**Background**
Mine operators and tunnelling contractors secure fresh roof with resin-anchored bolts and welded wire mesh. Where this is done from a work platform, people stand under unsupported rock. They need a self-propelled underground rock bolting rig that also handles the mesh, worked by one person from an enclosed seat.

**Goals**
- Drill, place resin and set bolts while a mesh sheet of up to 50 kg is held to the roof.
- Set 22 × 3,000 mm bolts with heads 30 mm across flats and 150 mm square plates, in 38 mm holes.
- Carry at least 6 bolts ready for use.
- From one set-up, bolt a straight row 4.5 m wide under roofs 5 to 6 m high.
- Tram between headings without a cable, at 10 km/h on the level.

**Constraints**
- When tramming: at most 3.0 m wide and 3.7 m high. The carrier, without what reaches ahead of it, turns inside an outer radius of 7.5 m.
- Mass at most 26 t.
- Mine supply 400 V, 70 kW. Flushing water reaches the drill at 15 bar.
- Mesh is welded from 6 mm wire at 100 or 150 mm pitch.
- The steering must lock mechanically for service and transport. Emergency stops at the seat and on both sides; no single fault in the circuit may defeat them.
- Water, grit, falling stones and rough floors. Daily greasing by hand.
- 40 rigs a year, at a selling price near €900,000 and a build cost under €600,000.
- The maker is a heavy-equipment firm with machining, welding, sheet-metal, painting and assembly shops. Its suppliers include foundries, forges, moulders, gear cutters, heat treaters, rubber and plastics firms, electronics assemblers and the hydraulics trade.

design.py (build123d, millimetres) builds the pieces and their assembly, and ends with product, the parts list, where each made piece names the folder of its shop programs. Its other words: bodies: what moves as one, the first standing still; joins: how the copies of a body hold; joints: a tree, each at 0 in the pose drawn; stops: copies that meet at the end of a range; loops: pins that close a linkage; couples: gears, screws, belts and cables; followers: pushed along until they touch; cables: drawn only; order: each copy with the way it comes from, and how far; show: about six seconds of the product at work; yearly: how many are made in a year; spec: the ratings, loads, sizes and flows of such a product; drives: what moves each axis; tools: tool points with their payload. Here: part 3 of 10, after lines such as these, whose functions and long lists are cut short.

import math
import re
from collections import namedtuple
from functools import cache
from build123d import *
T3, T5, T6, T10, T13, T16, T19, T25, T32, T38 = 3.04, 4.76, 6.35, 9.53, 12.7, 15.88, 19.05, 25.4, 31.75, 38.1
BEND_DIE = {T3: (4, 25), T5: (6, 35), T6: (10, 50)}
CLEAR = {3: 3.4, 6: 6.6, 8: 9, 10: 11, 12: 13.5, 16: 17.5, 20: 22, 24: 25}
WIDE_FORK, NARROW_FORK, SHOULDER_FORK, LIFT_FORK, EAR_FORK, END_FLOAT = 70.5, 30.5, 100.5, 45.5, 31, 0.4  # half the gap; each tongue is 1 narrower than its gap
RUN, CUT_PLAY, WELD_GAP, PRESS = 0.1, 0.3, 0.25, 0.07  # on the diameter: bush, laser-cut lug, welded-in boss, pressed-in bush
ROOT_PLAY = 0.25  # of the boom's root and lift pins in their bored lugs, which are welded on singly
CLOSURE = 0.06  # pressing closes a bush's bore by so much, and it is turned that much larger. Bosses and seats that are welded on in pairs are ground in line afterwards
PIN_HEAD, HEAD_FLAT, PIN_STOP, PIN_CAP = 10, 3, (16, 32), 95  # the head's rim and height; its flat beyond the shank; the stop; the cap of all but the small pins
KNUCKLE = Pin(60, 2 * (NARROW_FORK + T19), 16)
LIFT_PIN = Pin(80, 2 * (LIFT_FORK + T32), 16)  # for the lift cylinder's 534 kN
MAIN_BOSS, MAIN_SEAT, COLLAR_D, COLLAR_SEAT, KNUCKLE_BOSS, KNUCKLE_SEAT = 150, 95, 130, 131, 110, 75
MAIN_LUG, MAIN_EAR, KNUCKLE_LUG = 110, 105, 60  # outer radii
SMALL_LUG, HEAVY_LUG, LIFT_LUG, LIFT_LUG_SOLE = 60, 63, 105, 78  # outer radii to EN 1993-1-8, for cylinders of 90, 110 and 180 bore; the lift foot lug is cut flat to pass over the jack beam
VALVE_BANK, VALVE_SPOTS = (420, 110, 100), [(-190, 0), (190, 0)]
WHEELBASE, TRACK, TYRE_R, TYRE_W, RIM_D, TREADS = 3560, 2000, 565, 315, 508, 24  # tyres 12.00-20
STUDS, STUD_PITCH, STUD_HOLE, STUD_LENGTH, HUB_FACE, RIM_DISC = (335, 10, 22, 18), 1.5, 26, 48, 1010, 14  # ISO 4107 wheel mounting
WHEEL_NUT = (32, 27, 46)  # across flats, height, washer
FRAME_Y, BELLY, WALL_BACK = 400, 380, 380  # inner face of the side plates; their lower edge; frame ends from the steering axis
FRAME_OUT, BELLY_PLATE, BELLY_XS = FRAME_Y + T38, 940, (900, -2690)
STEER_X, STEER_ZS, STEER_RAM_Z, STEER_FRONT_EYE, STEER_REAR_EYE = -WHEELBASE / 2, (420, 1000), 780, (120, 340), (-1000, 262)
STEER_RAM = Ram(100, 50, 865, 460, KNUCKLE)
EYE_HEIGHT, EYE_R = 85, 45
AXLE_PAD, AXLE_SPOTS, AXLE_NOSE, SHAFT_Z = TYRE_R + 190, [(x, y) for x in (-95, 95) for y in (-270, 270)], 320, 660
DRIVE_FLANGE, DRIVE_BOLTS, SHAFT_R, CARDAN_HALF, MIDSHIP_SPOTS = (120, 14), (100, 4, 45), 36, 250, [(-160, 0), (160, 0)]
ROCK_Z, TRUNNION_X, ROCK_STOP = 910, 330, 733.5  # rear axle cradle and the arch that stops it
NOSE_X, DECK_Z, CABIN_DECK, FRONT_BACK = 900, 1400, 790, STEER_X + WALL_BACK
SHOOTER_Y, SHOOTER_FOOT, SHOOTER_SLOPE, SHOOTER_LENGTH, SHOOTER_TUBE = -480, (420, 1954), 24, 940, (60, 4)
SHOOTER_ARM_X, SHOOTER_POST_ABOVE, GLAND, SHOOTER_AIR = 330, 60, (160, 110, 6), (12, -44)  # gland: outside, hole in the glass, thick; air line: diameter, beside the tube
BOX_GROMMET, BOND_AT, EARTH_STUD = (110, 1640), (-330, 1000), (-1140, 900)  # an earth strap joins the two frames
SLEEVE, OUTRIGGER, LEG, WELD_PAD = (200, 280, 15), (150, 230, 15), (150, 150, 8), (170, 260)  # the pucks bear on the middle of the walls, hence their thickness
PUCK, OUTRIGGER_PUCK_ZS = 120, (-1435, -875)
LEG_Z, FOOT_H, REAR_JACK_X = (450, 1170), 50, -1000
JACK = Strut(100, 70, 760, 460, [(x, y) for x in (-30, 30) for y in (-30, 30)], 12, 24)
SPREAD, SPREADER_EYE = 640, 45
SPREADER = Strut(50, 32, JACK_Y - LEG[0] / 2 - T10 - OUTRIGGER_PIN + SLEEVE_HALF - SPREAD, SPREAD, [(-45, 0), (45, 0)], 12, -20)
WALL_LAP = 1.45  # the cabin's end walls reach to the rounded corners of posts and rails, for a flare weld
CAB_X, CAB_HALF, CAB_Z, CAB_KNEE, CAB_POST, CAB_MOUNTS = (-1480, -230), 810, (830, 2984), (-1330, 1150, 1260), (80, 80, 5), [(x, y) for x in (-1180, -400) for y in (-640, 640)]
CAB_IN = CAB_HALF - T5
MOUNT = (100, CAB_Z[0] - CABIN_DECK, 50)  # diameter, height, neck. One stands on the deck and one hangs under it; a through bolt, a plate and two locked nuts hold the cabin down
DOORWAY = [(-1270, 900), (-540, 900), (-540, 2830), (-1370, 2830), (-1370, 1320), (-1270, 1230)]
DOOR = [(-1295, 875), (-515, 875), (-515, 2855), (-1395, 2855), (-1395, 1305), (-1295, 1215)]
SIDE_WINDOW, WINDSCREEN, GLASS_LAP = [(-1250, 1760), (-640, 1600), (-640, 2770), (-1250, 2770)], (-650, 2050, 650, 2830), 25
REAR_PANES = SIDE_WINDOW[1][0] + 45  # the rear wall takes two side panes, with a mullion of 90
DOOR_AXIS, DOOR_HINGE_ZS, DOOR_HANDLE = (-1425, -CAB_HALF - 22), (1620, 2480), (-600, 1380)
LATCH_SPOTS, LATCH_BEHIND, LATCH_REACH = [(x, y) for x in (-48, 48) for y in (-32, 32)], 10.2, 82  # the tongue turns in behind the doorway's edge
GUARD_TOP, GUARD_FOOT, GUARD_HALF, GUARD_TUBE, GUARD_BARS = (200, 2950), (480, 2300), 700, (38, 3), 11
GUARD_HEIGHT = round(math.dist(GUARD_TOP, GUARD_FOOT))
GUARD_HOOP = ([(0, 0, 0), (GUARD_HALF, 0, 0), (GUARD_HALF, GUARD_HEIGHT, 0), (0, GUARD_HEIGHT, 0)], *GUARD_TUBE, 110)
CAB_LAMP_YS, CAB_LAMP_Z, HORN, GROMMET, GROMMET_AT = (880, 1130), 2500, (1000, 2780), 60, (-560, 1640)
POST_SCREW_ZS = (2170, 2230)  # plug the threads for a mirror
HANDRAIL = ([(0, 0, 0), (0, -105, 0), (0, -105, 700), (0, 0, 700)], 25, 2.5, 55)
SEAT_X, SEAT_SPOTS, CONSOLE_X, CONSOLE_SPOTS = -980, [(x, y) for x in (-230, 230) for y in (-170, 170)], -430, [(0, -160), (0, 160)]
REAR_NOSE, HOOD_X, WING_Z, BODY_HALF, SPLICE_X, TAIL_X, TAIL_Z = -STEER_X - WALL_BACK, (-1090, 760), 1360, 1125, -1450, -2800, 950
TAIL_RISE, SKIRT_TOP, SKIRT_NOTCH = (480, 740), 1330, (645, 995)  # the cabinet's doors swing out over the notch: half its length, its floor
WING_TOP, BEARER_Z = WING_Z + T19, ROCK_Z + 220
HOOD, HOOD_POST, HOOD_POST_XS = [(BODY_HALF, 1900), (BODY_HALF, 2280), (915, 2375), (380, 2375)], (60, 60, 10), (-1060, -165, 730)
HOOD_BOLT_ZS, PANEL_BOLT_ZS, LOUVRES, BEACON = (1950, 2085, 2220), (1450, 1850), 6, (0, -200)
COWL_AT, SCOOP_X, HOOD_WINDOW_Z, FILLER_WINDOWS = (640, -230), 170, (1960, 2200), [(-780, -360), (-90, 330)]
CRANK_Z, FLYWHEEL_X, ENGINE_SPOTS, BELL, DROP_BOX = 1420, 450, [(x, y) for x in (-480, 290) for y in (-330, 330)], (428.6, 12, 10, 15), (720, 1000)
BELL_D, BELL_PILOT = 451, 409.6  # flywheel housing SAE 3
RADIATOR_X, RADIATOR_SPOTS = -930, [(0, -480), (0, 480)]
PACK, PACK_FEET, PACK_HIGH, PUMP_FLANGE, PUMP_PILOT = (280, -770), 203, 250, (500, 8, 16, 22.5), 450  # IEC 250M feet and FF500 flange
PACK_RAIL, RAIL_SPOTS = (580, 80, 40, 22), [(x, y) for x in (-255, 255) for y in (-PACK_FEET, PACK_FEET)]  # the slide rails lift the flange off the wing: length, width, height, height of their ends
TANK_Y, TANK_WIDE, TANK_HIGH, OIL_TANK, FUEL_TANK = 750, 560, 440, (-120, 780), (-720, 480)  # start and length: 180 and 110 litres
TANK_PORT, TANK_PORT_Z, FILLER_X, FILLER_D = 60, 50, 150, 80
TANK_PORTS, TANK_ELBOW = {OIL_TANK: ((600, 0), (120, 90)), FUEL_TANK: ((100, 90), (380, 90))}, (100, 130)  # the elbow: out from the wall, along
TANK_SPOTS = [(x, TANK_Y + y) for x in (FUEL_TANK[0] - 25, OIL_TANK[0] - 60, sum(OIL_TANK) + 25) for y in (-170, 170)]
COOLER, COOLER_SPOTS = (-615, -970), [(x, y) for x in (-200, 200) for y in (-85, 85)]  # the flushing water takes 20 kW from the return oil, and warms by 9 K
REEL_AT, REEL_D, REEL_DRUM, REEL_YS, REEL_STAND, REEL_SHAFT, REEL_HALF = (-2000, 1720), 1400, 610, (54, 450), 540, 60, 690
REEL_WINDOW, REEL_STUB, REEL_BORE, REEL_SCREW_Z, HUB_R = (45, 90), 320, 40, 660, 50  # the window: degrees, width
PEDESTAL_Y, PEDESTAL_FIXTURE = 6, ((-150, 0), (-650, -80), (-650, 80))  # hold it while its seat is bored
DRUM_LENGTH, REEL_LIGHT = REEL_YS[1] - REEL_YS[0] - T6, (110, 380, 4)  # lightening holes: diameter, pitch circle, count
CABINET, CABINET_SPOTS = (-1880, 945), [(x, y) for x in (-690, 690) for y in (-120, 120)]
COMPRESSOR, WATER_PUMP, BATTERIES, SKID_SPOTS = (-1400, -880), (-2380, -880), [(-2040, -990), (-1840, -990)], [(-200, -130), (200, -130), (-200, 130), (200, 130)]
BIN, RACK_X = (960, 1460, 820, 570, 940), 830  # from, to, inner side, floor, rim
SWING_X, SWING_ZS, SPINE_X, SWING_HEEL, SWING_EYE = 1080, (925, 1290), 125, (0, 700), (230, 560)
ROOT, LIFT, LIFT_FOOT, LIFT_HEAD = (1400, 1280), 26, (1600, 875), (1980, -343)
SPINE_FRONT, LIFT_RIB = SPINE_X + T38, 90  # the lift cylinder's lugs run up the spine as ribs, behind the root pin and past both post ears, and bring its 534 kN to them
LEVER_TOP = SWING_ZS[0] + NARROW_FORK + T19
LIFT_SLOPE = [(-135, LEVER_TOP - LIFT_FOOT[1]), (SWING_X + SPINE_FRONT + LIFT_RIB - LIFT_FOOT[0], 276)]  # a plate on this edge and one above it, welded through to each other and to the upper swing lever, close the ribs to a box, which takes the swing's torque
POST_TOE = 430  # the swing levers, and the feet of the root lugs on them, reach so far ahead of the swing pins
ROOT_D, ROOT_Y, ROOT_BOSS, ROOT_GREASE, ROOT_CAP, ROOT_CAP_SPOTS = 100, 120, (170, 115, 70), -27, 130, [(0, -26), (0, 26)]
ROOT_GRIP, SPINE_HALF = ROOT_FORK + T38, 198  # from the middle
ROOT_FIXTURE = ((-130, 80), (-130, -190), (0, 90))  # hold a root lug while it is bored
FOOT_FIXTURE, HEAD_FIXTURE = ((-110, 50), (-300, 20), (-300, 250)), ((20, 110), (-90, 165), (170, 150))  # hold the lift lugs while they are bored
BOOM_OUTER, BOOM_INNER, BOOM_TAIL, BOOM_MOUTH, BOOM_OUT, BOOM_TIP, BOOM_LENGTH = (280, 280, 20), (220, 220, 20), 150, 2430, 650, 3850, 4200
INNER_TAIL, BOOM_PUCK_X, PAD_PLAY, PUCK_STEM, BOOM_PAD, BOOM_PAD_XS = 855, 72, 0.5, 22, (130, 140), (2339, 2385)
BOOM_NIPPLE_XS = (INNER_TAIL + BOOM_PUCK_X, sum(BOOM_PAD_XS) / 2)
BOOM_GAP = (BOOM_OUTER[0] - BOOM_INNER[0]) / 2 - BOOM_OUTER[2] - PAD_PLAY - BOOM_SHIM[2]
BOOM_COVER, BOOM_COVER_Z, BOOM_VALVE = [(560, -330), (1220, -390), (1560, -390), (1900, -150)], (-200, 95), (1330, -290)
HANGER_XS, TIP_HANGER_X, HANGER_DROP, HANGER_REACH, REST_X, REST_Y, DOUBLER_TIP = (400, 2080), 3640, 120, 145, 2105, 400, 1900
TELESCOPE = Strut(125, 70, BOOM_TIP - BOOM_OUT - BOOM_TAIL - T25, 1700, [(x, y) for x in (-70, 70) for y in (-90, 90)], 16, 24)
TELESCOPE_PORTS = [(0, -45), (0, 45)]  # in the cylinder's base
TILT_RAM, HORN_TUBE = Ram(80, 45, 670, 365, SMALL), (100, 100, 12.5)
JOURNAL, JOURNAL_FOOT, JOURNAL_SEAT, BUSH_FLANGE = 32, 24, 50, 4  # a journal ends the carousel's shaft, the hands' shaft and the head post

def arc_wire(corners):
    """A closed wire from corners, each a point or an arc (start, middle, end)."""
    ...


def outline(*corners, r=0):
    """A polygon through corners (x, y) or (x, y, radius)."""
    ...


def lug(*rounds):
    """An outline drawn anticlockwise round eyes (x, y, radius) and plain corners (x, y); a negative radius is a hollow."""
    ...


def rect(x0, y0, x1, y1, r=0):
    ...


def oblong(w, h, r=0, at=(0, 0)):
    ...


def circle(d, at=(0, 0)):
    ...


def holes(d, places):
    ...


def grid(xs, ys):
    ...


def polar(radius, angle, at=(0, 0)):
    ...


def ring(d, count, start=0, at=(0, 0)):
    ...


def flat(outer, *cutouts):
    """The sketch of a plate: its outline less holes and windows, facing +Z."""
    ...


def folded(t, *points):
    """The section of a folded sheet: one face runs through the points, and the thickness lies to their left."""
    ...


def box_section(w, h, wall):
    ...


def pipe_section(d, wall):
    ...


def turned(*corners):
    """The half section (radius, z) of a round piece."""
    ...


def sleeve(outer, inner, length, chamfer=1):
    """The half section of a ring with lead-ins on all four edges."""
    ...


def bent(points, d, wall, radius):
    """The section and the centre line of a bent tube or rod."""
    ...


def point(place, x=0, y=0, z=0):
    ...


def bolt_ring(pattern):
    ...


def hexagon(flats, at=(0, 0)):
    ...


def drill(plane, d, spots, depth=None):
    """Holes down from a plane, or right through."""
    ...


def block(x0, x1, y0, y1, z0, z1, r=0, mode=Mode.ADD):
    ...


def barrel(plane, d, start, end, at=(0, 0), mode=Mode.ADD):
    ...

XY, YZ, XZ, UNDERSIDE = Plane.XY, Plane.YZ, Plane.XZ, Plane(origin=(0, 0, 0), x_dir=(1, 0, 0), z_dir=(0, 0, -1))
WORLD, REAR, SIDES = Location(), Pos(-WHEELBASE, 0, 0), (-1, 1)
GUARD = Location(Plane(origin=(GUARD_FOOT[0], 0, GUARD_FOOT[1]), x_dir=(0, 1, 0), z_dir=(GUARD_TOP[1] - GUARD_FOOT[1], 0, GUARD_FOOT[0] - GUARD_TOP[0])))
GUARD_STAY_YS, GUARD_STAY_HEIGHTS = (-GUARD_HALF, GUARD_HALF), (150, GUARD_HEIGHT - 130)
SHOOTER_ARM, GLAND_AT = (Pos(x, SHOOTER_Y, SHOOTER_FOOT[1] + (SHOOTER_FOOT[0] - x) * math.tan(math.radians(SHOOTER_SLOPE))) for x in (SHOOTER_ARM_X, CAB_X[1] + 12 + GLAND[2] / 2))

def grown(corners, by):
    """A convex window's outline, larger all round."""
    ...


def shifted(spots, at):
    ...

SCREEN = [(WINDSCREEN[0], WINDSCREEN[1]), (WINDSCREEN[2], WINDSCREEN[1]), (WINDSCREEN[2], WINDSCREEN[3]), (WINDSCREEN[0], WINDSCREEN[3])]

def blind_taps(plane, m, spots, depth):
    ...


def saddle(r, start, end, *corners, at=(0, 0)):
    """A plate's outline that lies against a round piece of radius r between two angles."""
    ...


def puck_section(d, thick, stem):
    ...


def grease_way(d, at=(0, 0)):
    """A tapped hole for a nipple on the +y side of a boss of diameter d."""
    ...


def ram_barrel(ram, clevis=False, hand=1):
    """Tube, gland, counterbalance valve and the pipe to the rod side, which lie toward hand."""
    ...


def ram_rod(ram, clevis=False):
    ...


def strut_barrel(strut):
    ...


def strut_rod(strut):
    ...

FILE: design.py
@cache
def make_jack_barrel():
    return strut_barrel(JACK)


@cache
def make_jack_rod():
    return strut_rod(JACK)


@cache
def make_spreader_barrel():
    return strut_barrel(SPREADER)


@cache
def make_spreader_rod():
    # its cross tube spans the outrigger's inside, so that the bolt is only sheared
    with BuildPart() as part:
        half = OUTRIGGER[0] / 2 - OUTRIGGER[2] - 2
        add(strut_rod(SPREADER))
        barrel(YZ, SPREADER_EYE, -half, half)
        drill(YZ, 0.2 - SPREADER.end, [(0, 0)])
    return part.part


# ---------------------------------------------------------------- axles, wheels, driveline


@cache
def make_axle():
    with BuildPart() as part:
        half = [(0, 0), (175, 0), (175, 70), (140, 160), (95, 230), (95, 600), (170, 660), (170, 800), (90.2, 800), (90.2, 690), (0, 690)]
        revolve(flat(outline(*half[1:], *[(r, -y) for r, y in half[:1:-1]])), Axis.Y)
        barrel(YZ, 180, 0, AXLE_NOSE - 50, (0, SHAFT_Z - TYRE_R - 5))
        barrel(YZ, 125, 0, AXLE_NOSE, (0, SHAFT_Z - TYRE_R))
        for s in SIDES:
            block(-130, 130, s * 270 - 55, s * 270 + 55, 0, AXLE_PAD - TYRE_R, 15)
        drill(XY.offset(AXLE_PAD - TYRE_R), 24, AXLE_SPOTS, 50)
        drill(YZ.offset(AXLE_NOSE), 10, ring(*DRIVE_BOLTS, (0, SHAFT_Z - TYRE_R)), 20)
    return part.part


@cache
def make_hub():
    with BuildPart() as part:
        inner = 800 - HUB_FACE
        revolve(turned((0, inner - 109.8), (90, inner - 109.8), (90, inner + 1), (160, inner + 1), (160, -30), (192, -30), (192, 0), (140, 0), (140, 70), (120, 95), (0, 100)), Axis.Z)
        extrude([flat(c) for c in holes(STUDS[2], bolt_ring(STUDS))], STUD_LENGTH)
    return part.part


@cache
def make_rim():
    with BuildPart() as part:
        r, back, front = RIM_D / 2, TRACK / 2 - HUB_FACE - 108, TRACK / 2 - HUB_FACE + 108
        revolve(turned((140.5, 0), (r - 30, 0), (r - 10, -20), (r - 10, back - 14), (r + 38, back - 14), (r + 38, back), (r, back), (r, front), (r + 38, front), (r + 38, front + 14), (r - 10, front + 14),
                       (r - 10, RIM_DISC + 15), (r - 25, RIM_DISC), (140.5, RIM_DISC)), Axis.Z)
        drill(XY, STUD_HOLE, bolt_ring(STUDS))
    return part.part


@cache
def make_wheel_nut():
    with BuildPart() as part:
        extrude(flat(hexagon(WHEEL_NUT[0]), circle(STUDS[2])), WHEEL_NUT[1])
        extrude(flat(circle(WHEEL_NUT[2]), circle(STUDS[2])), 7)
    return part.part


@cache
def make_tyre():
    with BuildPart() as part:
        r, half, middle = RIM_D / 2, TYRE_W / 2, TRACK / 2 - HUB_FACE
        wall = [(r, 108), (r + 40, 108), (r + 75, half - 12), (r + 150, half), (TYRE_R - 70, half - 8), (TYRE_R - 14, half - 28), (TYRE_R, 60)]
        revolve(turned(*[(x, middle + z) for x, z in wall], *[(x, middle - z) for x, z in wall[::-1]]), Axis.Z)
        groove = flat(outline((TYRE_R - 26, 35), (TYRE_R + 5, 20), (TYRE_R + 5, half + 5), (TYRE_R - 95, half + 5), (TYRE_R - 38, half - 40)))
        for s in SIDES:
            extrude([Pos(0, 0, middle) * Rot(0, 0, (k + (s + 1) / 4) * 360 / TREADS) * Rot(90 * s, 0, 0) * groove for k in range(TREADS)], 19, both=True, mode=Mode.SUBTRACT)
    return part.part


def drive_flange(length):
    """A flange with a stub of shaft."""
    barrel(XY, DRIVE_FLANGE[0], 0, DRIVE_FLANGE[1])
    barrel(XY, 2 * SHAFT_R, 0, length)
    drill(UNDERSIDE, CLEAR[10], ring(*DRIVE_BOLTS), DRIVE_FLANGE[1])


def drive_shaft(reach):
    """A shaft whose flange lies reach from the steering axis, with its midship bearing and the flange that takes the joint."""
    wall, end = reach - WALL_BACK, reach - CARDAN_HALF
    with BuildPart() as part:
        drive_flange(end)
        barrel(XY, DRIVE_FLANGE[0], end - 20, end)
        extrude(XY.offset(wall) * flat(oblong(360, 110, 30), holes(CLEAR[12], MIDSHIP_SPOTS)), 16)
        barrel(XY, 110, wall - 25, wall + 35)
        drill(XY.offset(end), 10, ring(*DRIVE_BOLTS), 20)
    return part.part


def make_front_shaft():
    return drive_shaft(-STEER_X - AXLE_NOSE)


def make_middle_shaft():
    return drive_shaft(-STEER_X - DROP_BOX[1] - 30)


@cache
def make_cardan_yoke():
    with BuildPart() as part:
        drive_flange(CARDAN_HALF - 100)
        extrude(YZ * flat(lug((0, CARDAN_HALF, 26), (-22, CARDAN_HALF - 110), (22, CARDAN_HALF - 110))), 62, both=True)
        block(-42, 42, -30, 30, CARDAN_HALF - 80, CARDAN_HALF + 30, mode=Mode.SUBTRACT)
        barrel(YZ, 36, -50, 50, (0, CARDAN_HALF))
        barrel(XZ, 44, -42, 42, (0, CARDAN_HALF))
        barrel(XZ, 30, -62, 62, (0, CARDAN_HALF))
    return part.part


@cache
def make_cardan_fork():
    with BuildPart() as part:
        drive_flange(CARDAN_HALF - 100)
        extrude(XZ * flat(lug((0, CARDAN_HALF, 26), (-22, CARDAN_HALF - 110), (22, CARDAN_HALF - 110)), circle(30 + RUN, (0, CARDAN_HALF))), 62, both=True)
        block(-30, 30, -42.2, 42.2, CARDAN_HALF - 80, CARDAN_HALF + 30, mode=Mode.SUBTRACT)
    return part.part


@cache
def make_rear_shaft():
    # its joints take up the cradle's rocking
    with BuildPart() as part:
        drive_flange(180)
    return part.part


@cache
def make_rear_coupling():
    with BuildPart() as part:
        drive_flange(110)
        revolve(turned((0, 110), (SHAFT_R, 110), (88, 150), (88, 230), (82, 230), (82, 175), (0, 175)), Axis.Z)
    return part.part


def make_engine():
    with BuildPart() as part:
        crank = CRANK_Z - BEARER_Z - T19
        extrude(YZ.offset(-520) * flat(outline((-130, 10), (130, 10), (190, 170), (190, 380), (140, 460), (140, 720), (-140, 720), (-140, 460), (-190, 380), (-190, 170), r=25)), 860)
        block(-490, 300, -105, 105, 700, 810, 40)
        barrel(YZ, BELL_D, 320, FLYWHEEL_X, (0, crank))
        barrel(YZ, BELL_PILOT, FLYWHEEL_X - 6, FLYWHEEL_X, (0, crank), Mode.SUBTRACT)
        barrel(YZ, 110, -450, 250, (-185, 620))
        barrel(YZ, 90, -450, 250, (175, 640))
        barrel(YZ, 190, -50, 150, (250, 560))
        barrel(YZ, 150, -520, -330, (-235, 420))
        barrel(YZ, 120, -660, -500, (0, 560))
        barrel(YZ, 560, -700, -650, (0, 560))
        for x in sorted({x for x, _ in ENGINE_SPOTS}):
            extrude(YZ.offset(x - 45) * flat(outline((-370, 0), (370, 0), (370, 30), (270, 30), (170, 200), (-170, 200), (-270, 30), (-370, 30))), 90)
        drill(UNDERSIDE, CLEAR[16], ENGINE_SPOTS, 30)
        drill(YZ.offset(FLYWHEEL_X), BELL[2], ring(BELL[0], BELL[1], BELL[3], (0, crank)), 25)
    return part.part


def make_gearbox():
    with BuildPart() as part:
        start, end, drop = DROP_BOX[0] - FLYWHEEL_X, DROP_BOX[1] - FLYWHEEL_X, SHAFT_Z - CRANK_Z
        revolve(flat(outline((-5, 0), (-5, BELL_PILOT / 2 - 0.05), (0, BELL_PILOT / 2 - 0.05), (0, BELL_D / 2), (12, BELL_D / 2), (12, 198), (170, 190), (start + 20, 150), (start + 20, 0))), Axis.X)
        extrude(YZ.offset(start) * flat(lug((0, drop, 130), (0, -330, 170), (0, 0, 170), (0, -330, 170))), end - start)
        barrel(YZ, 125, start - 30, end + 30, (0, drop))
        barrel(YZ, 130, end - 10, end + 120, (0, 0))
        drill(YZ.offset(12), CLEAR[BELL[2]], bolt_ring(BELL), 12)
        drill(YZ.offset(end + 30), 10, ring(*DRIVE_BOLTS, (0, drop)), 20)
        drill(YZ.offset(start - 10), 10, ring(*DRIVE_BOLTS, (0, drop)), 20)
    return part.part


def make_radiator():
    with BuildPart() as part:
        block(-80, 80, -510, 510, 0, 12)
        block(-70, 70, -350, 350, 0, 860, 10)
        block(60, 210, -320, 320, 70, 700)
        drill(XY, CLEAR[12], RADIATOR_SPOTS)
    return part.part


@cache
def make_steering_barrel():
    return ram_barrel(STEER_RAM)


@cache
def make_steering_rod():
    return ram_rod(STEER_RAM)


# ---------------------------------------------------------------- cabin


def cabin_side():
    return outline((CAB_KNEE[0], CAB_Z[0]), (CAB_X[1], CAB_Z[0]), (CAB_X[1], CAB_Z[1]), (CAB_X[0], CAB_Z[1]), (CAB_X[0], CAB_KNEE[2]), CAB_KNEE[:2])


def make_cabin_floor():
    with BuildPart() as part:
        extrude(flat(rect(CAB_KNEE[0], -CAB_IN, CAB_X[1], CAB_IN), holes(CLEAR[20], CAB_MOUNTS), holes(10, shifted(SEAT_SPOTS, (SEAT_X, 0)) + shifted(CONSOLE_SPOTS, (CONSOLE_X, 0))), circle(70, (-690, 0))), T10)
    return part.part


def make_cabin_door_wall():
    with BuildPart() as part:
        extrude(flat(cabin_side(), outline(*DOORWAY, r=40)), T5)
    return part.part


def make_cabin_left_wall():
    with BuildPart() as part:
        extrude(flat(cabin_side(), outline(*SIDE_WINDOW, r=40)), T5)
    return part.part


def make_cabin_front_post():
    with BuildPart() as part:
        extrude(box_section(*CAB_POST), CAB_Z[1] - CAB_Z[0] - T10)
        drill(YZ.offset(CAB_POST[0] / 2), 8, [(0, z - CAB_Z[0] - T10) for z in POST_SCREW_ZS], CAB_POST[2] + 1)
    return part.part


def make_cabin_rear_post():
    with BuildPart() as part:
        extrude(box_section(*CAB_POST), CAB_Z[1] - CAB_KNEE[2] - 70)
    return part.part


def make_cabin_rail():
    with BuildPart() as part:
        extrude(box_section(*CAB_POST), 2 * (CAB_IN - CAB_POST[1]))
    return part.part


def make_cabin_front_wall():
    with BuildPart() as part:
        half = CAB_IN - CAB_POST[1] + WALL_LAP
        extrude(flat(rect(-half, CAB_Z[0] + T10, half, CAB_Z[1] - CAB_POST[0] + WALL_LAP), outline(*SCREEN, r=30), holes(CLEAR[8], [(-475, 1900), (-425, 1900)]), circle(GROMMET, GROMMET_AT)), T5)
    return part.part


def make_cabin_rear_wall():
    with BuildPart() as part:
        half = CAB_IN - CAB_POST[1] + WALL_LAP
        extrude(flat(rect(-half, CAB_KNEE[2] + 70, half, CAB_Z[1] - CAB_POST[0] + WALL_LAP), [outline(*[(s * (x - REAR_PANES), z) for x, z in SIDE_WINDOW], r=40) for s in SIDES]), T5)
    return part.part


def make_cabin_knee():
    with BuildPart() as part:
        extrude(folded(T5, (CAB_X[0], CAB_KNEE[2] + 70), (CAB_X[0], CAB_KNEE[2]), CAB_KNEE[:2], (CAB_KNEE[0], CAB_Z[0] + T10)), 2 * CAB_IN)
    return part.part


def make_cabin_roof():
    with BuildPart() as part:
        extrude(folded(T6, (-CAB_HALF - 50, -50), (-CAB_HALF - 6, 0), (CAB_HALF + 6, 0), (CAB_HALF + 50, -50)), 1470)
    return part.part


def make_lamp_bracket():
    with BuildPart() as part:
        inner, (near, far), (horn_y, horn_z) = CAB_IN - CAB_POST[1] + 12, CAB_LAMP_YS, HORN
        extrude(flat(outline((inner, CAB_LAMP_Z - 40), (far + 50, CAB_LAMP_Z - 40), (far + 50, 2900), (inner, 2900), r=12), outline((CAB_HALF, CAB_LAMP_Z + 140), (far + 15, CAB_LAMP_Z + 140), (far + 15, 2865), (horn_y + 25, 2865),
                     (horn_y + 25, horn_z - 25), (horn_y - 25, horn_z - 25), (horn_y - 25, 2865), (CAB_HALF, 2865), r=8), holes(CLEAR[10], [(near, CAB_LAMP_Z), (far, CAB_LAMP_Z), HORN])), T6)
    return part.part


def make_handrail():
    with BuildPart() as part:
        sweep(*bent(*HANDRAIL))
    return part.part


def make_antenna_mast():
    with BuildPart() as part:
        extrude(flat(circle(16)), 330)
    return part.part


def make_guard_hoop():
    with BuildPart() as part:
        sweep(*bent(*GUARD_HOOP))
    return part.part


@cache
def make_guard_bar():
    with BuildPart() as part:
        extrude(flat(circle(14)), GUARD_HEIGHT - GUARD_TUBE[0])
    return part.part


def make_guard_cheek():
    # carries the guard's side on the front post
    with BuildPart() as part:
        low, high = (point(GUARD, 0, y, -GUARD_TUBE[0] / 2) for y in GUARD_STAY_HEIGHTS)
        corners = [(CAB_X[1], 2700), (low.X - 200, low.Z - 75), (low.X, low.Z), (high.X, high.Z), (high.X - 140, 2930), (CAB_X[1], 2930)]
        extrude(flat(outline(*corners), outline((CAB_X[1] + 45, 2740), (low.X - 185, low.Z - 20), (low.X - 55, low.Z + 28), (high.X - 35, high.Z - 25), (high.X - 155, 2885), (CAB_X[1] + 45, 2885), r=15)), T10)
    return part.part


def make_door():
    with BuildPart() as part:
        extrude(flat(outline(*DOOR, r=45), outline(*SIDE_WINDOW, r=40), holes(CLEAR[8], shifted(LATCH_SPOTS, DOOR_HANDLE)), oblong(114, 26, 2, DOOR_HANDLE), oblong(420, 26, 12, (-1030, 1560))), T5)
    return part.part


@cache
def make_side_window_seal():
    with BuildPart() as part:
        extrude(flat(outline(*grown(SIDE_WINDOW, GLASS_LAP + 12), r=60), outline(*SIDE_WINDOW, r=40)), 4)
    return part.part


def make_screen_seal():
    with BuildPart() as part:
        extrude(flat(outline(*grown(SCREEN, GLASS_LAP + 12), r=40), outline(*grown(SCREEN, -15), r=30)), 4)
    return part.part


@cache
def make_side_glass():
    with BuildPart() as part:
        extrude(flat(outline(*grown(SIDE_WINDOW, GLASS_LAP - 15), r=50)), 8)
    return part.part


def make_screen_glass():
    with BuildPart() as part:
        extrude(flat(outline(*grown(SCREEN, GLASS_LAP - 20), r=30), circle(GLAND[1], (SHOOTER_Y, GLAND_AT.position.Z + 3))), 8)
    return part.part


@cache
def make_hinge_leaf():
    with BuildPart() as part:
        barrel(XY, 30, -60, -0.2)
        block(-24, 0, 0, 22, -60, -0.2)
        barrel(XY, 14, -1, 50)
    return part.part


@cache
def make_hinge_socket():
    with BuildPart() as part:
        barrel(XY, 30, 0, 60)
        block(0, 90, 5, 22 - T5 - 0.3, 0, 60)
        drill(UNDERSIDE, 14 + RUN, [(0, 0)], 51)
    return part.part


def make_door_handle():
    with BuildPart() as part:
        extrude(flat(oblong(124, 88, 12), circle(16 + RUN)), 22)
        drill(UNDERSIDE, 8, LATCH_SPOTS, 18)
    return part.part


def make_door_latch():
    with BuildPart() as part:
        barrel(XY, 16, -LATCH_BEHIND - 6, 50)
        barrel(XY, 30, 22.2, 50)
        block(-120, 0, -10, 10, 36, 50, 6)
        block(-15, LATCH_REACH, -10, 10, -LATCH_BEHIND - 6, -LATCH_BEHIND, 4)
        barrel(XY, 18, -70, -LATCH_BEHIND - 1, (45, 0))
        barrel(XY, 22, -LATCH_BEHIND, -0.2)
    return part.part


def make_horn():
    with BuildPart() as part:
        revolve(turned((0, 0), (45, 0), (50, 40), (75, 95), (68, 95), (35, 55), (0, 70)), Axis.Z)
        drill(UNDERSIDE, 10, [(0, 0)], 20)
    return part.part


def make_beacon():
    with BuildPart() as part:
        revolve(turned((0, 0), (55, 0), (55, 50), (42, 55), (38, 195), (0, 205)), Axis.Z)
        drill(UNDERSIDE, 10, [(0, 0)], 24)
    return part.part


@cache
def make_grommet():
    with BuildPart() as part:
        r = GROMMET / 2 + 0.04
        revolve(turned((r - 6, -3), (r + 2, -3), (r + 2, 0), (r, 0), (r, T6), (r + 6, T6), (r + 6, T6 + 4), (r - 6, T6 + 4)), Axis.Z)
    return part.part


@cache
def make_cabin_mount():
    d, high, neck = MOUNT
    with BuildPart() as part:
        barrel(XY, d, 0, high)
        barrel(XY, neck - 0.5, 0.5 - T32 / 2, 0)
        drill(XY, CLEAR[20], [(0, 0)])
    return part.part


def make_seat():
    with BuildPart() as part:
        extrude(flat(oblong(500, 380, 20), holes(CLEAR[10], SEAT_SPOTS)), 10)
        block(-150, 150, -140, 140, 0, 620, 20)
        extrude(XZ.offset(-250) * flat(outline((-200, 600), (200, 600), (200, 740), (-120, 730), (-190, 1420), (-300, 1410), r=40)), 500)
    return part.part


def make_console():
    with BuildPart() as part:
        extrude(flat(oblong(200, 380, 20), holes(CLEAR[10], CONSOLE_SPOTS)), 10)
        block(-60, 60, -90, 90, 0, 1020, 15)
        extrude(XZ.offset(-120) * flat(outline((-190, 1000), (90, 1000), (90, 1330), (40, 1330), (-10, 1140), (-190, 1080), r=12)), 240)
        block(-200, -70, -380, 380, 1000, 1090, 20)
        for s in SIDES:
            barrel(XY, 36, 1080, 1220, (-135, s * 300))
    return part.part


# ---------------------------------------------------------------- rear frame


def make_rear_side_plate():
    with BuildPart() as part:
        extrude(flat(outline((SPLICE_X, TAIL_RISE[0]), (-760, BELLY, 200), (-360, BELLY, 60), (-220, ROCK_STOP, 80), (220, ROCK_STOP, 80), (360, BELLY, 60), (REAR_NOSE, BELLY), (REAR_NOSE, 1120), (HOOD_X[1], 1120, 60),
                             (HOOD_X[1], WING_Z), (HOOD_X[0], WING_Z), (HOOD_X[0], TAIL_Z - T25 - 20, 10), (HOOD_X[0] - 30, TAIL_Z - T25 - 20, 10), (HOOD_X[0] - 30, TAIL_Z - T25), (SPLICE_X, TAIL_Z - T25))), T38)
    return part.part


def make_tail_side_plate():
    with BuildPart() as part:
        extrude(flat(outline((TAIL_X + 200, TAIL_RISE[1]), (SPLICE_X, TAIL_RISE[0]), (SPLICE_X, TAIL_Z - T25), (TAIL_X + 200, TAIL_Z - T25))), T38)
    return part.part

def make_rear_nose_wall():
    with BuildPart() as part:
        low, high = STEER_RAM_Z - 90, STEER_RAM_Z + 90
        half = [(FRAME_Y, STEER_ZS[0] - 110), (FRAME_Y, low), (140, low, 30), (140, high, 30), (FRAME_Y, high), (FRAME_Y, 1120)]
        extrude(flat(outline(*half, *[(-c[0], *c[1:]) for c in half[::-1]]), oblong(190, 150, 60, (0, SHAFT_Z - 10)), holes(12, shifted(MIDSHIP_SPOTS, (0, SHAFT_Z))), circle(8, BOND_AT)), T38)
    return part.part


def make_steering_ear():
    with BuildPart() as part:
        extrude(flat(lug((0, 0, MAIN_EAR), (-WALL_BACK, 190), (-WALL_BACK, -190)), circle(MAIN_BOSS + WELD_GAP)), T19)
    return part.part


def make_steering_heel_lug():
    with BuildPart() as part:
        foot = FRAME_Y - STEER_REAR_EYE[1]
        extrude(flat(lug((0, 0, KNUCKLE_LUG), (68, 0), (68, foot), (-170, foot)), circle(KNUCKLE.d + CUT_PLAY)), T19)
    return part.part


def make_trunnion_wall():
    with BuildPart() as part:
        top = BEARER_Z - ROCK_Z
        extrude(flat(lug((0, 0, MAIN_LUG), (FRAME_Y, top - 130), (FRAME_Y, top), (-FRAME_Y, top), (-FRAME_Y, top - 130)), circle(COLLAR_SEAT)), T25)
    return part.part


def make_engine_bearer():
    with BuildPart() as part:
        extrude(flat(rect(-560, 240, 420, FRAME_Y), holes(16, [s for s in ENGINE_SPOTS if s[1] > 0])), T19)
    return part.part


@cache
def make_wing():
    # one plate is drilled for both sides, and lies turned over on the right; a driver reaches the rear jack's screws through it
    right = lambda spots, at: [(x, -y) for x, y in shifted(spots, at)]
    with BuildPart() as part:
        extrude(flat(rect(HOOD_X[0], FRAME_Y, HOOD_X[1], BODY_HALF), holes(12, [(RADIATOR_X, RADIATOR_SPOTS[1][1]), *TANK_SPOTS, *right(COOLER_SPOTS, COOLER)]), holes(16, right(RAIL_SPOTS, PACK)),
                     circle(70, (-760, 520)), holes(32, shifted(JACK.spots, (REAR_JACK_X, FRAME_OUT + LEG[0] / 2)))), T19)
    return part.part


def make_wing_gusset():
    with BuildPart() as part:
        extrude(flat(outline((FRAME_OUT, 900), (520, 900), (760, 1150), (BODY_HALF, 1150), (BODY_HALF, WING_Z), (FRAME_OUT, WING_Z))), T13)
    return part.part


def make_mudguard():
    with BuildPart() as part:
        extrude(flat(outline((560, 1150), (BODY_HALF, 1150), (BODY_HALF, 1540), (700, 1540), r=15)), T6)
    return part.part


@cache
def make_tail_deck():
    # one plate is drilled for both sides, and lies turned over on the right
    right = lambda spots, places: [(x, -y) for at in places for x, y in shifted(spots, at)]
    with BuildPart() as part:
        extrude(flat(rect(TAIL_X, 0, HOOD_X[0], BODY_HALF), holes(16, shifted(CABINET_SPOTS, CABINET)), holes(12, right(SKID_SPOTS, (COMPRESSOR, WATER_PUMP))),
                     holes(8, [EARTH_STUD, *right([(0, -115), (0, 115)], BATTERIES)])), T25)
    return part.part


@cache
def make_tail_skirt():
    low, (back, front) = TAIL_Z - T25 - 200, (CABINET[0] + s * SKIRT_NOTCH[0] for s in SIDES)
    with BuildPart() as part:
        extrude(flat(outline((TAIL_X, low), (HOOD_X[0], low), (HOOD_X[0], SKIRT_TOP), (front, SKIRT_TOP), (front, SKIRT_NOTCH[1]), (back, SKIRT_NOTCH[1]), (back, SKIRT_TOP), (TAIL_X + 160, SKIRT_TOP),
                             (TAIL_X, TAIL_Z + 200), r=20)), T19)
    return part.part


def make_bumper():
    with BuildPart() as part:
        extrude(box_section(200, 200, 16), BODY_HALF, both=True)
    return part.part


def make_reel_stand():
    with BuildPart() as part:
        high = REEL_AT[1] - 70 - T19 - TAIL_Z
        extrude(flat(outline((-420, 0), (420, 0), (130, high), (-130, high)), outline((-260, 110), (260, 110), (60, high - 130), (-60, high - 130), r=40)), T19)
    return part.part


def make_reel_seat():
    with BuildPart() as part:
        extrude(flat(oblong(280, 110, 10), holes(16, [(-105, 30), (105, 30)])), T19)
    return part.part


@cache
def make_reel_pedestal():
    with BuildPart() as part:
        foot = TAIL_Z - REEL_AT[1]
        extrude(flat(lug((0, 0, 60), (foot, 170), (foot, -170)), circle(JOURNAL_SEAT), holes(CLEAR[6], PEDESTAL_FIXTURE)), T19)
    return part.part


@cache
def make_hood_post():
    with BuildPart() as part:
        extrude(box_section(*HOOD_POST), HOOD[1][1] - 8 - WING_TOP)
        drill(XZ.offset(HOOD_POST[1] / 2), 10, [(0, z - WING_TOP) for z in HOOD_BOLT_ZS + PANEL_BOLT_ZS], HOOD_POST[2] + 1)
    return part.part


def make_hood_arch():
    with BuildPart() as part:
        inside = BODY_HALF - HOOD_POST[1]
        half = [(900, 2315), (inside, 2240), (inside, 2307.1), (*HOOD[2], BEND_DIE[T5][0])]
        extrude(flat(outline(*half, *[(-c[0], *c[1:]) for c in half[::-1]])), T13)
    return part.part


def make_hood_wall():
    with BuildPart() as part:
        extrude(flat(rect(-430, 1750, 880, 2360)), T5)
    return part.part


def hood_side(windows):
    with BuildPart() as part:
        extrude(YZ.offset(HOOD_X[0]) * folded(T5, *HOOD[::-1]), HOOD_X[1] - HOOD_X[0])
        drill(XZ.offset(-BODY_HALF - 10), CLEAR[10], grid(HOOD_POST_XS, HOOD_BOLT_ZS), -20)
        extrude([XZ.offset(-BODY_HALF) * flat(rect(x0, HOOD_WINDOW_Z[0], x1, HOOD_WINDOW_Z[1], 40)) for x0, x1 in windows], 10, both=True, mode=Mode.SUBTRACT)
    return part.part


@cache
def make_hood():
    # it lies turned round on the right, and its window is under the scoop
    return hood_side([[sum(HOOD_X) - SCOOP_X + s * 90 for s in SIDES]])


@cache
def make_left_hood():
    return hood_side(FILLER_WINDOWS)


def make_hood_roof():
    with BuildPart() as part:
        extrude(flat(rect(HOOD_X[0], -HOOD[3][0], HOOD_X[1], HOOD[3][0]), [oblong(30, 600, 14, (x, 0)) for x in range(-960, -300, 70)], oblong(280, 380, 40, (COWL_AT[0] - 220, COWL_AT[1] + 100)), circle(CLEAR[10], BEACON), circle(14, (BEACON[0] - 35, BEACON[1]))), T5)
    return part.part


def make_intake_cowl():
    with BuildPart() as part:
        extrude(XZ.offset(-330) * folded(T5, (-400, 0), (-400, 125), (-130, 125), (0, 0)), 660)
    return part.part


def make_hood_scoop():
    with BuildPart() as part:
        extrude(folded(T3, (-130, 0), (-130, 70), (130, 70), (130, 0)), 330)
    return part.part


@cache
def make_eye_plate():
    with BuildPart() as part:
        extrude(flat(lug((0, EYE_HEIGHT, EYE_R), (-55, 0), (55, 0)), circle(JOURNAL_SEAT, (0, EYE_HEIGHT))), T19)
    return part.part


@cache
def make_side_panel():
    with BuildPart() as part:
        back, front = HOOD_X
        extrude(flat(outline((back, 1260), (560, 1260), (640, 1130), (front, 1130), (front, HOOD[0][1] - 2), (back, HOOD[0][1] - 2), r=10), holes(CLEAR[10], grid(HOOD_POST_XS, PANEL_BOLT_ZS)), holes(CLEAR[8], [(-45, 1490), (5, 1490)]),
                     [rect(x0 + 60, z, x1 - 60, z + 26, 12) for x0, x1 in zip(HOOD_POST_XS, HOOD_POST_XS[1:]) for z in range(1590, 1590 + 50 * LOUVRES, 50)]), T5)
    return part.part


def make_bin():
    with BuildPart() as part:
        extrude(folded(T5, (BIN[0], BIN[4]), (BIN[0], BIN[3]), (BIN[1], BIN[3]), (BIN[1], BIN[4])), BODY_HALF - BIN[2] - 2 * T5)
    return part.part


def make_bin_side():
    with BuildPart() as part:
        extrude(flat(outline((BIN[0], BIN[4]), (BIN[0], BIN[3], 10), (BIN[1], BIN[3], 10), (BIN[1], BIN[4]))), T5)
    return part.part


def make_bin_arm():
    with BuildPart() as part:
        extrude(box_section(100, 100, 6), BODY_HALF - FRAME_OUT)
    return part.part


def make_rack_arm():
    with BuildPart() as part:
        extrude(box_section(100, 140, 6), 1480 - FRAME_OUT)
    return part.part


def make_rack_end():
    with BuildPart() as part:
        extrude(flat(outline((-400, 440), (110, 440), (110, 860), (-40, 960), (-400, 900), r=15)), T10)
    return part.part


def make_cradle_plate():
    with BuildPart() as part:
        extrude(flat(oblong(2 * TRUNNION_X + 130, 660, 60), holes(CLEAR[24], AXLE_SPOTS)), T32)
    return part.part


def make_cradle_ear():
    with BuildPart() as part:
        foot = AXLE_PAD + T32 - ROCK_Z
        extrude(flat(lug((0, 0, MAIN_EAR), (-240, foot), (240, foot)), circle(MAIN_BOSS + WELD_GAP)), T19)
    return part.part


# ---------------------------------------------------------------- power pack, tanks, reel


@cache
def make_main_motor():
    axis = (0, PACK_HIGH)
    with BuildPart() as part:
        long, wide, high, end = PACK_RAIL
        for y in (-PACK_FEET, PACK_FEET):
            block(-long / 2, long / 2, y - wide / 2, y + wide / 2, -high, end - high, 10)
            block(-225, 225, y - wide / 2, y + wide / 2, -high, 0)
        drill(XY, CLEAR[16], RAIL_SPOTS)
        extrude(flat(oblong(430, 490, 15)), 30)
        block(-200, 200, -150, 150, 0, 200)
        extrude(YZ.offset(-350) * flat(outline(*[polar(r, 15 * k + a, axis) for k in range(24) for r, a in ((158, 0), (180, 3), (180, 7), (158, 10))])), 620)
        barrel(YZ, 360, 270, 420, axis)
        barrel(YZ, 550, -370, -345, axis)
        barrel(YZ, PUMP_PILOT - 0.05, -375, -370, axis)
        block(-200, 40, -110, 110, PACK_HIGH + 150, PACK_HIGH + 300, 15)
        drill(YZ.offset(-348), PUMP_FLANGE[2], ring(PUMP_FLANGE[0], PUMP_FLANGE[1], PUMP_FLANGE[3], axis), 22)
    return part.part


def make_pump_group():
    with BuildPart() as part:
        revolve(turned((0, 6), (PUMP_PILOT / 2, 6), (PUMP_PILOT / 2, 0), (275, 0), (275, 20), (200, 20), (120, 230), (0, 230)), Axis.Z)
        block(-105, 105, -115, 115, 220, 480, 30)
        block(-65, 65, -75, 75, 470, 680, 20)
        drill(XY, CLEAR[PUMP_FLANGE[2]], bolt_ring(PUMP_FLANGE))
    return part.part


def tank_shell(tank):
    half = TANK_WIDE / 2
    with BuildPart() as part:
        extrude(YZ.offset(T5) * folded(T5, (half, 0), (half, TANK_HIGH), (-half, TANK_HIGH), (-half, 0)), tank[1] - 2 * T5)
        drill(XY.offset(TANK_HIGH + 1), FILLER_D + 0.4, [(FILLER_X, 0)], 10)
        drill(XZ.offset(half + 1), TANK_PORT + 0.4, [(x, TANK_PORT_Z) for x, _ in TANK_PORTS[tank]], 10)
    return part.part


@cache
def make_tank_floor():
    with BuildPart() as part:
        extrude(flat(rect(FUEL_TANK[0] - 50, TANK_Y - TANK_WIDE / 2 - 15, sum(OIL_TANK) + 50, TANK_Y + TANK_WIDE / 2 + 15, 15), holes(CLEAR[12], TANK_SPOTS)), T6)
    return part.part


def make_oil_tank_shell():
    return tank_shell(OIL_TANK)


def make_fuel_tank_shell():
    return tank_shell(FUEL_TANK)


@cache
def make_tank_end():
    half = TANK_WIDE / 2
    with BuildPart() as part:
        extrude(flat(outline((-half, 0), (half, 0), (half, TANK_HIGH, 10), (-half, TANK_HIGH, 10))), T5)
    return part.part


@cache
def make_tank_outlet():
    r = TANK_PORT / 2
    with BuildPart() as part:
        sweep(*bent([(0, 0, -120), (0, 0, TANK_ELBOW[0]), (TANK_ELBOW[1], 0, TANK_ELBOW[0])], TANK_PORT, 5, 50))
        extrude(flat(circle(2 * r + 16), circle(2 * r - 4)), 40)
    return part.part


@cache
def make_tank_filler():
    r = FILLER_D / 2
    with BuildPart() as part:
        revolve(turned((0, -120), (r, -120), (r, 0), (r + 20, 0), (r + 20, 8), (r, 8), (r, 50), (r + 12, 50), (r + 12, 90), (0, 96)), Axis.Z)
    return part.part


@cache
def make_oil_cooler():
    with BuildPart() as part:
        extrude(flat(oblong(450, 200, 15), holes(CLEAR[12], COOLER_SPOTS)), 12)
        block(-170, 170, -40, 40, 0, 60)
        barrel(XY, 110, 90, 340, (60, 0))
        barrel(YZ, 130, -285, 285, (0, 90))
        for s in SIDES:
            barrel(YZ, 156, s * 255 - 12, s * 255 + 12, (0, 90))
            barrel(XZ, 46, -85, 0, (s * 165, 90))
    return part.part


def make_compressor():
    with BuildPart() as part:
        extrude(flat(oblong(450, 320, 15), holes(CLEAR[12], SKID_SPOTS)), 12)
        block(-170, 170, -150, 150, 0, 420, 30)
        barrel(YZ, 260, -170, 170, (0, 520))
    return part.part


def make_water_pump():
    with BuildPart() as part:
        extrude(flat(oblong(450, 320, 15), holes(CLEAR[12], SKID_SPOTS)), 12)
        revolve(turned((0, 0), (110, 0), (110, 90), (70, 100), (70, 380), (100, 400), (100, 690), (0, 710)), Axis.Z)
    return part.part


def make_battery():
    with BuildPart() as part:
        extrude(flat(oblong(190, 260, 8), holes(CLEAR[8], [(0, -115), (0, 115)])), 6)
        block(-90, 90, -95, 95, 0, 350, 8)
    return part.part


def make_cabinet():
    with BuildPart() as part:
        extrude(flat(oblong(1440, 320, 15), holes(CLEAR[16], CABINET_SPOTS)), 12)
        block(-650, 650, -160, 150, 0, 1250, 15)
        for s in SIDES:
            block(s * 320 - 305, s * 320 + 305, 140, 172, 60, 1210, 6)
    return part.part


@cache
def make_reel_flange():
    with BuildPart() as part:
        spoke = lambda k: outline(polar(350, 45 * k + 6), polar(630, 45 * k + 3), polar(655, 45 * k + 22.5), polar(630, 45 * k + 42), polar(350, 45 * k + 39), r=25)
        extrude(flat(circle(REEL_D), circle(REEL_SHAFT + WELD_GAP), [spoke(k) for k in range(8)], holes(REEL_LIGHT[0], ring(*REEL_LIGHT[1:]))), T6)
    return part.part


@cache
def make_reel_drum():
    angle, wide = REEL_WINDOW
    with BuildPart() as part:
        extrude(pipe_section(REEL_DRUM, T6), DRUM_LENGTH)
        extrude(XY.offset(DRUM_LENGTH / 2) * flat(outline((0, 0), polar(REEL_DRUM, -angle / 2), polar(REEL_DRUM, angle / 2))), wide / 2, both=True, mode=Mode.SUBTRACT)
    return part.part


@cache
def make_reel_disc():
    with BuildPart() as part:
        extrude(flat(circle(REEL_DRUM - 2 * T6), circle(REEL_SHAFT + WELD_GAP), holes(REEL_LIGHT[0], ring(*REEL_LIGHT[1:]))), T6)
    return part.part


@cache
def make_reel_shaft():
    with BuildPart() as part:
        extrude(pipe_section(REEL_SHAFT, (REEL_SHAFT - REEL_BORE) / 2), REEL_HALF - REEL_STUB)
        drill(YZ, 12, [(0, REEL_SCREW_Z - REEL_STUB)])
    return part.part


def make_cable_coil():
    with BuildPart() as part:
        extrude(flat(circle(1150), circle(REEL_DRUM)), DRUM_LENGTH)
    return part.part


def reel_end_case(d, length):
    """A bearing with its foot, which carries a motor with the water's swivel or the slip rings on its outer side."""
    with BuildPart() as part:
        extrude(XZ.offset(-50) * flat(outline((-130, 0), (130, 0), (130, 20), (80, 20), (70, 120), (0, 145), (-70, 120), (-80, 20), (-130, 20))), 100)
        barrel(XZ, d, -90, -56, (0, 70))
        barrel(XZ, 2 * HUB_R + 14, -60, -45, (0, 70))
        block(-20, 20, 60, 200, 150, 162)
        barrel(XZ, d, -200 - length + 30, -170, (0, 70))
        barrel(XZ, 2 * HUB_R + 0.2, -200, 50, (0, 70), Mode.SUBTRACT)
        drill(XY.offset(20), CLEAR[16], [(-105, 30), (105, 30)], 20)
    return part.part


def reel_end_shaft():
    with BuildPart() as part:
        barrel(XZ, 2 * HUB_R, -199.8, 50, (0, 70))
        barrel(XZ, REEL_SHAFT + RUN, REEL_STAND - REEL_HALF, 50, (0, 70), Mode.SUBTRACT)
        barrel(XZ, REEL_BORE, -190, 50, (0, 70), Mode.SUBTRACT)
        drill(YZ, CLEAR[12], [(REEL_SCREW_Z - REEL_STAND, 70)])
    return part.part


def make_reel_motor():
    return reel_end_case(190, 130)


def make_reel_motor_hub():
    return reel_end_shaft()


def make_slip_ring_case():
    return reel_end_case(260, 60)


def make_slip_ring_hub():
    return reel_end_shaft()


# ---------------------------------------------------------------- swing post and boom


@cache
def make_post_spine():
    shoulder = SWING_ZS[0] + NARROW_FORK + T19  # it stands on the upper swing lever
    half = [(110, 810), (110, shoulder), (SPINE_HALF, shoulder), (SPINE_HALF, DECK_Z)]
    with BuildPart() as part:
        extrude(flat(outline(*half, *[(-y, z) for y, z in half[::-1]])), T38)
    return part.part


@cache
def make_post_ear():
    with BuildPart() as part:
        extrude(flat(lug((0, 0, MAIN_EAR), (SPINE_X - 45, -SPINE_HALF), (SPINE_X, -SPINE_HALF), (SPINE_X, SPINE_HALF), (SPINE_X - 45, SPINE_HALF)), circle(MAIN_BOSS + WELD_GAP)), T19)
    return part.part


def make_root_lug():
    with BuildPart() as part:
        back, foot = SWING_X + SPINE_FRONT - ROOT[0], LEVER_TOP - ROOT[1]  # it stands on the upper swing lever
        extrude(flat(lug((0, 0, 120), (back, 120), (back, foot), (SWING_X + POST_TOE - 30 - ROOT[0], foot)), circle(ROOT_D + ROOT_PLAY), holes(CLEAR[6], ROOT_FIXTURE)), T38)
    return part.part


@cache
def make_root_pin():
    with BuildPart() as part:
        extrude(flat(circle(ROOT_D)), ROOT_GRIP + END_FLOAT / 2, both=True)
        for end in (XY, UNDERSIDE):
            blind_taps(end.offset(ROOT_GRIP + END_FLOAT / 2), 16, ROOT_CAP_SPOTS, 34)
    return part.part


@cache
def make_root_cap():
    # the flat of one cap lies against a stop
    flat_x = ROOT_D / 2 + HEAD_FLAT
    corner_y = math.sqrt(ROOT_CAP * ROOT_CAP / 4 - flat_x * flat_x)
    with BuildPart() as part:
        extrude(flat(arc_wire([[Vector(flat_x, corner_y), Vector(-ROOT_CAP / 2, 0), Vector(flat_x, -corner_y)], [Vector(flat_x, 0)]]), holes(CLEAR[16], ROOT_CAP_SPOTS)), T10)
    return part.part


def make_lift_foot_lug():
    with BuildPart() as part:
        back, top = SWING_X + SPINE_FRONT - LIFT_FOOT[0], DECK_Z - 20 - LIFT_FOOT[1]
        toe = math.degrees(math.asin(LIFT_LUG_SOLE / LIFT_LUG))
        edge = saddle(LIFT_LUG, -toe, 90, *LIFT_SLOPE, (back + LIFT_RIB, top - 40), (back, top), (back, -65), (-LIFT_LUG, -LIFT_LUG_SOLE))
        extrude(flat(edge, circle(LIFT_PIN.d + ROOT_PLAY), holes(CLEAR[6], FOOT_FIXTURE)), T32)
    return part.part


def make_swing_lever():
    with BuildPart() as part:
        # it lies round both sides of the spine, under both root lugs
        front, lugs = SPINE_FRONT, LIFT_PIN.grip / 2
        heel = [(SPINE_X - 45, -SPINE_HALF), (POST_TOE, -SPINE_HALF), (POST_TOE, -lugs), (front, -lugs), (front, -110), (SPINE_X, -110)]
        extrude(flat(lug((front, lugs), (POST_TOE, lugs), (POST_TOE, SPINE_HALF), (*SWING_EYE, KNUCKLE_LUG), (0, 0, MAIN_EAR), *heel, (SPINE_X, 110), (front, 110)), circle(MAIN_BOSS + WELD_GAP), circle(KNUCKLE.d + CUT_PLAY, SWING_EYE)), T19)
    return part.part


def make_boom_outer_tube():
    with BuildPart() as part:
        start = BOOM_TAIL + T25
        extrude(box_section(*BOOM_OUTER), BOOM_MOUTH - start)
        for plane in (XZ, YZ):
            drill(plane, 16, [(0, x - start) for x in BOOM_PAD_XS])
            drill(plane, 6, [(0, x - start) for x in BOOM_NIPPLE_XS])
    return part.part


def make_boom_tail_plate():
    with BuildPart() as part:
        extrude(flat(oblong(*BOOM_OUTER[:2], 2 * BOOM_OUTER[2]), holes(CLEAR[TELESCOPE.m], TELESCOPE.spots), holes(40, TELESCOPE_PORTS)), T25)
    return part.part


@cache
def make_root_ear():
    with BuildPart() as part:
        extrude(flat(lug((0, 0, 120), (BOOM_TAIL, -135), (BOOM_TAIL, 135)), circle(ROOT_BOSS[0] + WELD_GAP)), T38)
    return part.part


@cache
def make_root_boss():
    with BuildPart() as part:
        revolve(Pos(0, 0, -ROOT_BOSS[2] / 2) * sleeve(*ROOT_BOSS), Axis.Z)
        grease_way(ROOT_BOSS[0], (0, ROOT_GREASE))
    return part.part


@cache
def make_root_bush():
    outer, inner, half = (ROOT_BOSS[1] + PRESS) / 2, (ROOT_D + RUN + CLOSURE) / 2, ROOT_BOSS[2] / 2
    with BuildPart() as part:
        revolve(turned((inner + 1, -half), (outer - 1, -half), (outer, 1 - half), *groove(outer, ROOT_GREASE, -1.5, 6), (outer, half - 1), (outer - 1, half), (inner + 1, half), (inner, half - 1), (inner, 1 - half)), Axis.Z)
        drill(XZ, 4, [(0, ROOT_GREASE)])
    return part.part


def make_lift_head_lug():
    with BuildPart() as part:
        top, step = -BOOM_OUTER[1] / 2 - LIFT_HEAD[1], DOUBLER_TIP - 1 - LIFT_HEAD[0]
        edge = lug((0, 0, LIFT_LUG), (270, top - T10), (step, top - T10), (step, top), (-200, top), (-LIFT_LUG, 115))
        extrude(flat(edge, circle(LIFT_PIN.d + ROOT_PLAY), holes(CLEAR[6], HEAD_FIXTURE)), T32)
    return part.part


def make_mouth_doubler():
    with BuildPart() as part:
        extrude(flat(outline((DOUBLER_TIP, -70), (1990, -105), (BOOM_MOUTH - T19, -105), (BOOM_MOUTH - T19, 105), (1990, 105), (DOUBLER_TIP, 70), r=10), oblong(BOOM_PAD_XS[1] - BOOM_PAD_XS[0] + 18, 18, 8.9, (BOOM_NIPPLE_XS[1], 0)), holes(30, grid((2030, 2180), (-55, 55)))), T10)
    return part.part


def make_mouth_collar():
    with BuildPart() as part:
        extrude(flat(oblong(BOOM_OUTER[0] + 60, BOOM_OUTER[1] + 60, 30), oblong(BOOM_OUTER[0] + WELD_GAP, BOOM_OUTER[1] + WELD_GAP, 2 * BOOM_OUTER[2])), T19)
    return part.part


def make_boom_cover():
    with BuildPart() as part:
        extrude(folded(T5, *BOOM_COVER), BOOM_COVER_Z[1] - BOOM_COVER_Z[0])
    return part.part


def make_boom_cover_top():
    with BuildPart() as part:
        extrude(flat(outline(*BOOM_COVER, (BOOM_COVER[-1][0] - 5, -BOOM_OUTER[0] / 2), (BOOM_COVER[0][0], -BOOM_OUTER[0] / 2))), T5)
    return part.part


def make_valve_plate():
    with BuildPart() as part:
        extrude(flat(rect(-230, -50, 230, 260, 10), holes(CLEAR[10], VALVE_SPOTS)), T10)
    return part.part


@cache
def make_hose_hanger():
    # the bundle is threaded through the eye
    with BuildPart() as part:
        extrude(flat(lug((0, 0, 90), (HANGER_REACH, 70), (HANGER_REACH, HANGER_DROP), (60, HANGER_DROP)), circle(150)), T10)
    return part.part


def make_rest_bracket():
    with BuildPart() as part:
        extrude(flat(outline((2030, 75), (2030, -330), (2150, -400), (2720, -330), (2720, -290), (2480, -290), (2330, -150), (2180, 75), r=10),
                     oblong(HORN_TUBE[0] + WELD_GAP, HORN_TUBE[1] + WELD_GAP, 2 * HORN_TUBE[2], (REST_X, 0))), T13)
    return part.part


def make_rest_pad():
    with BuildPart() as part:
        extrude(flat(oblong(190, 150, 15)), 25)
    return part.part


def make_boom_inner_tube():
    with BuildPart() as part:
        extrude(box_section(*BOOM_INNER), BOOM_TIP - INNER_TAIL)
        for plane in (XZ, YZ):
            drill(plane, PUCK_STEM, [(0, BOOM_PUCK_X)])
    return part.part


@cache
def make_puck():
    with BuildPart() as part:
        revolve(puck_section(PUCK, BOOM_GAP, 11), Axis.Z)
    return part.part
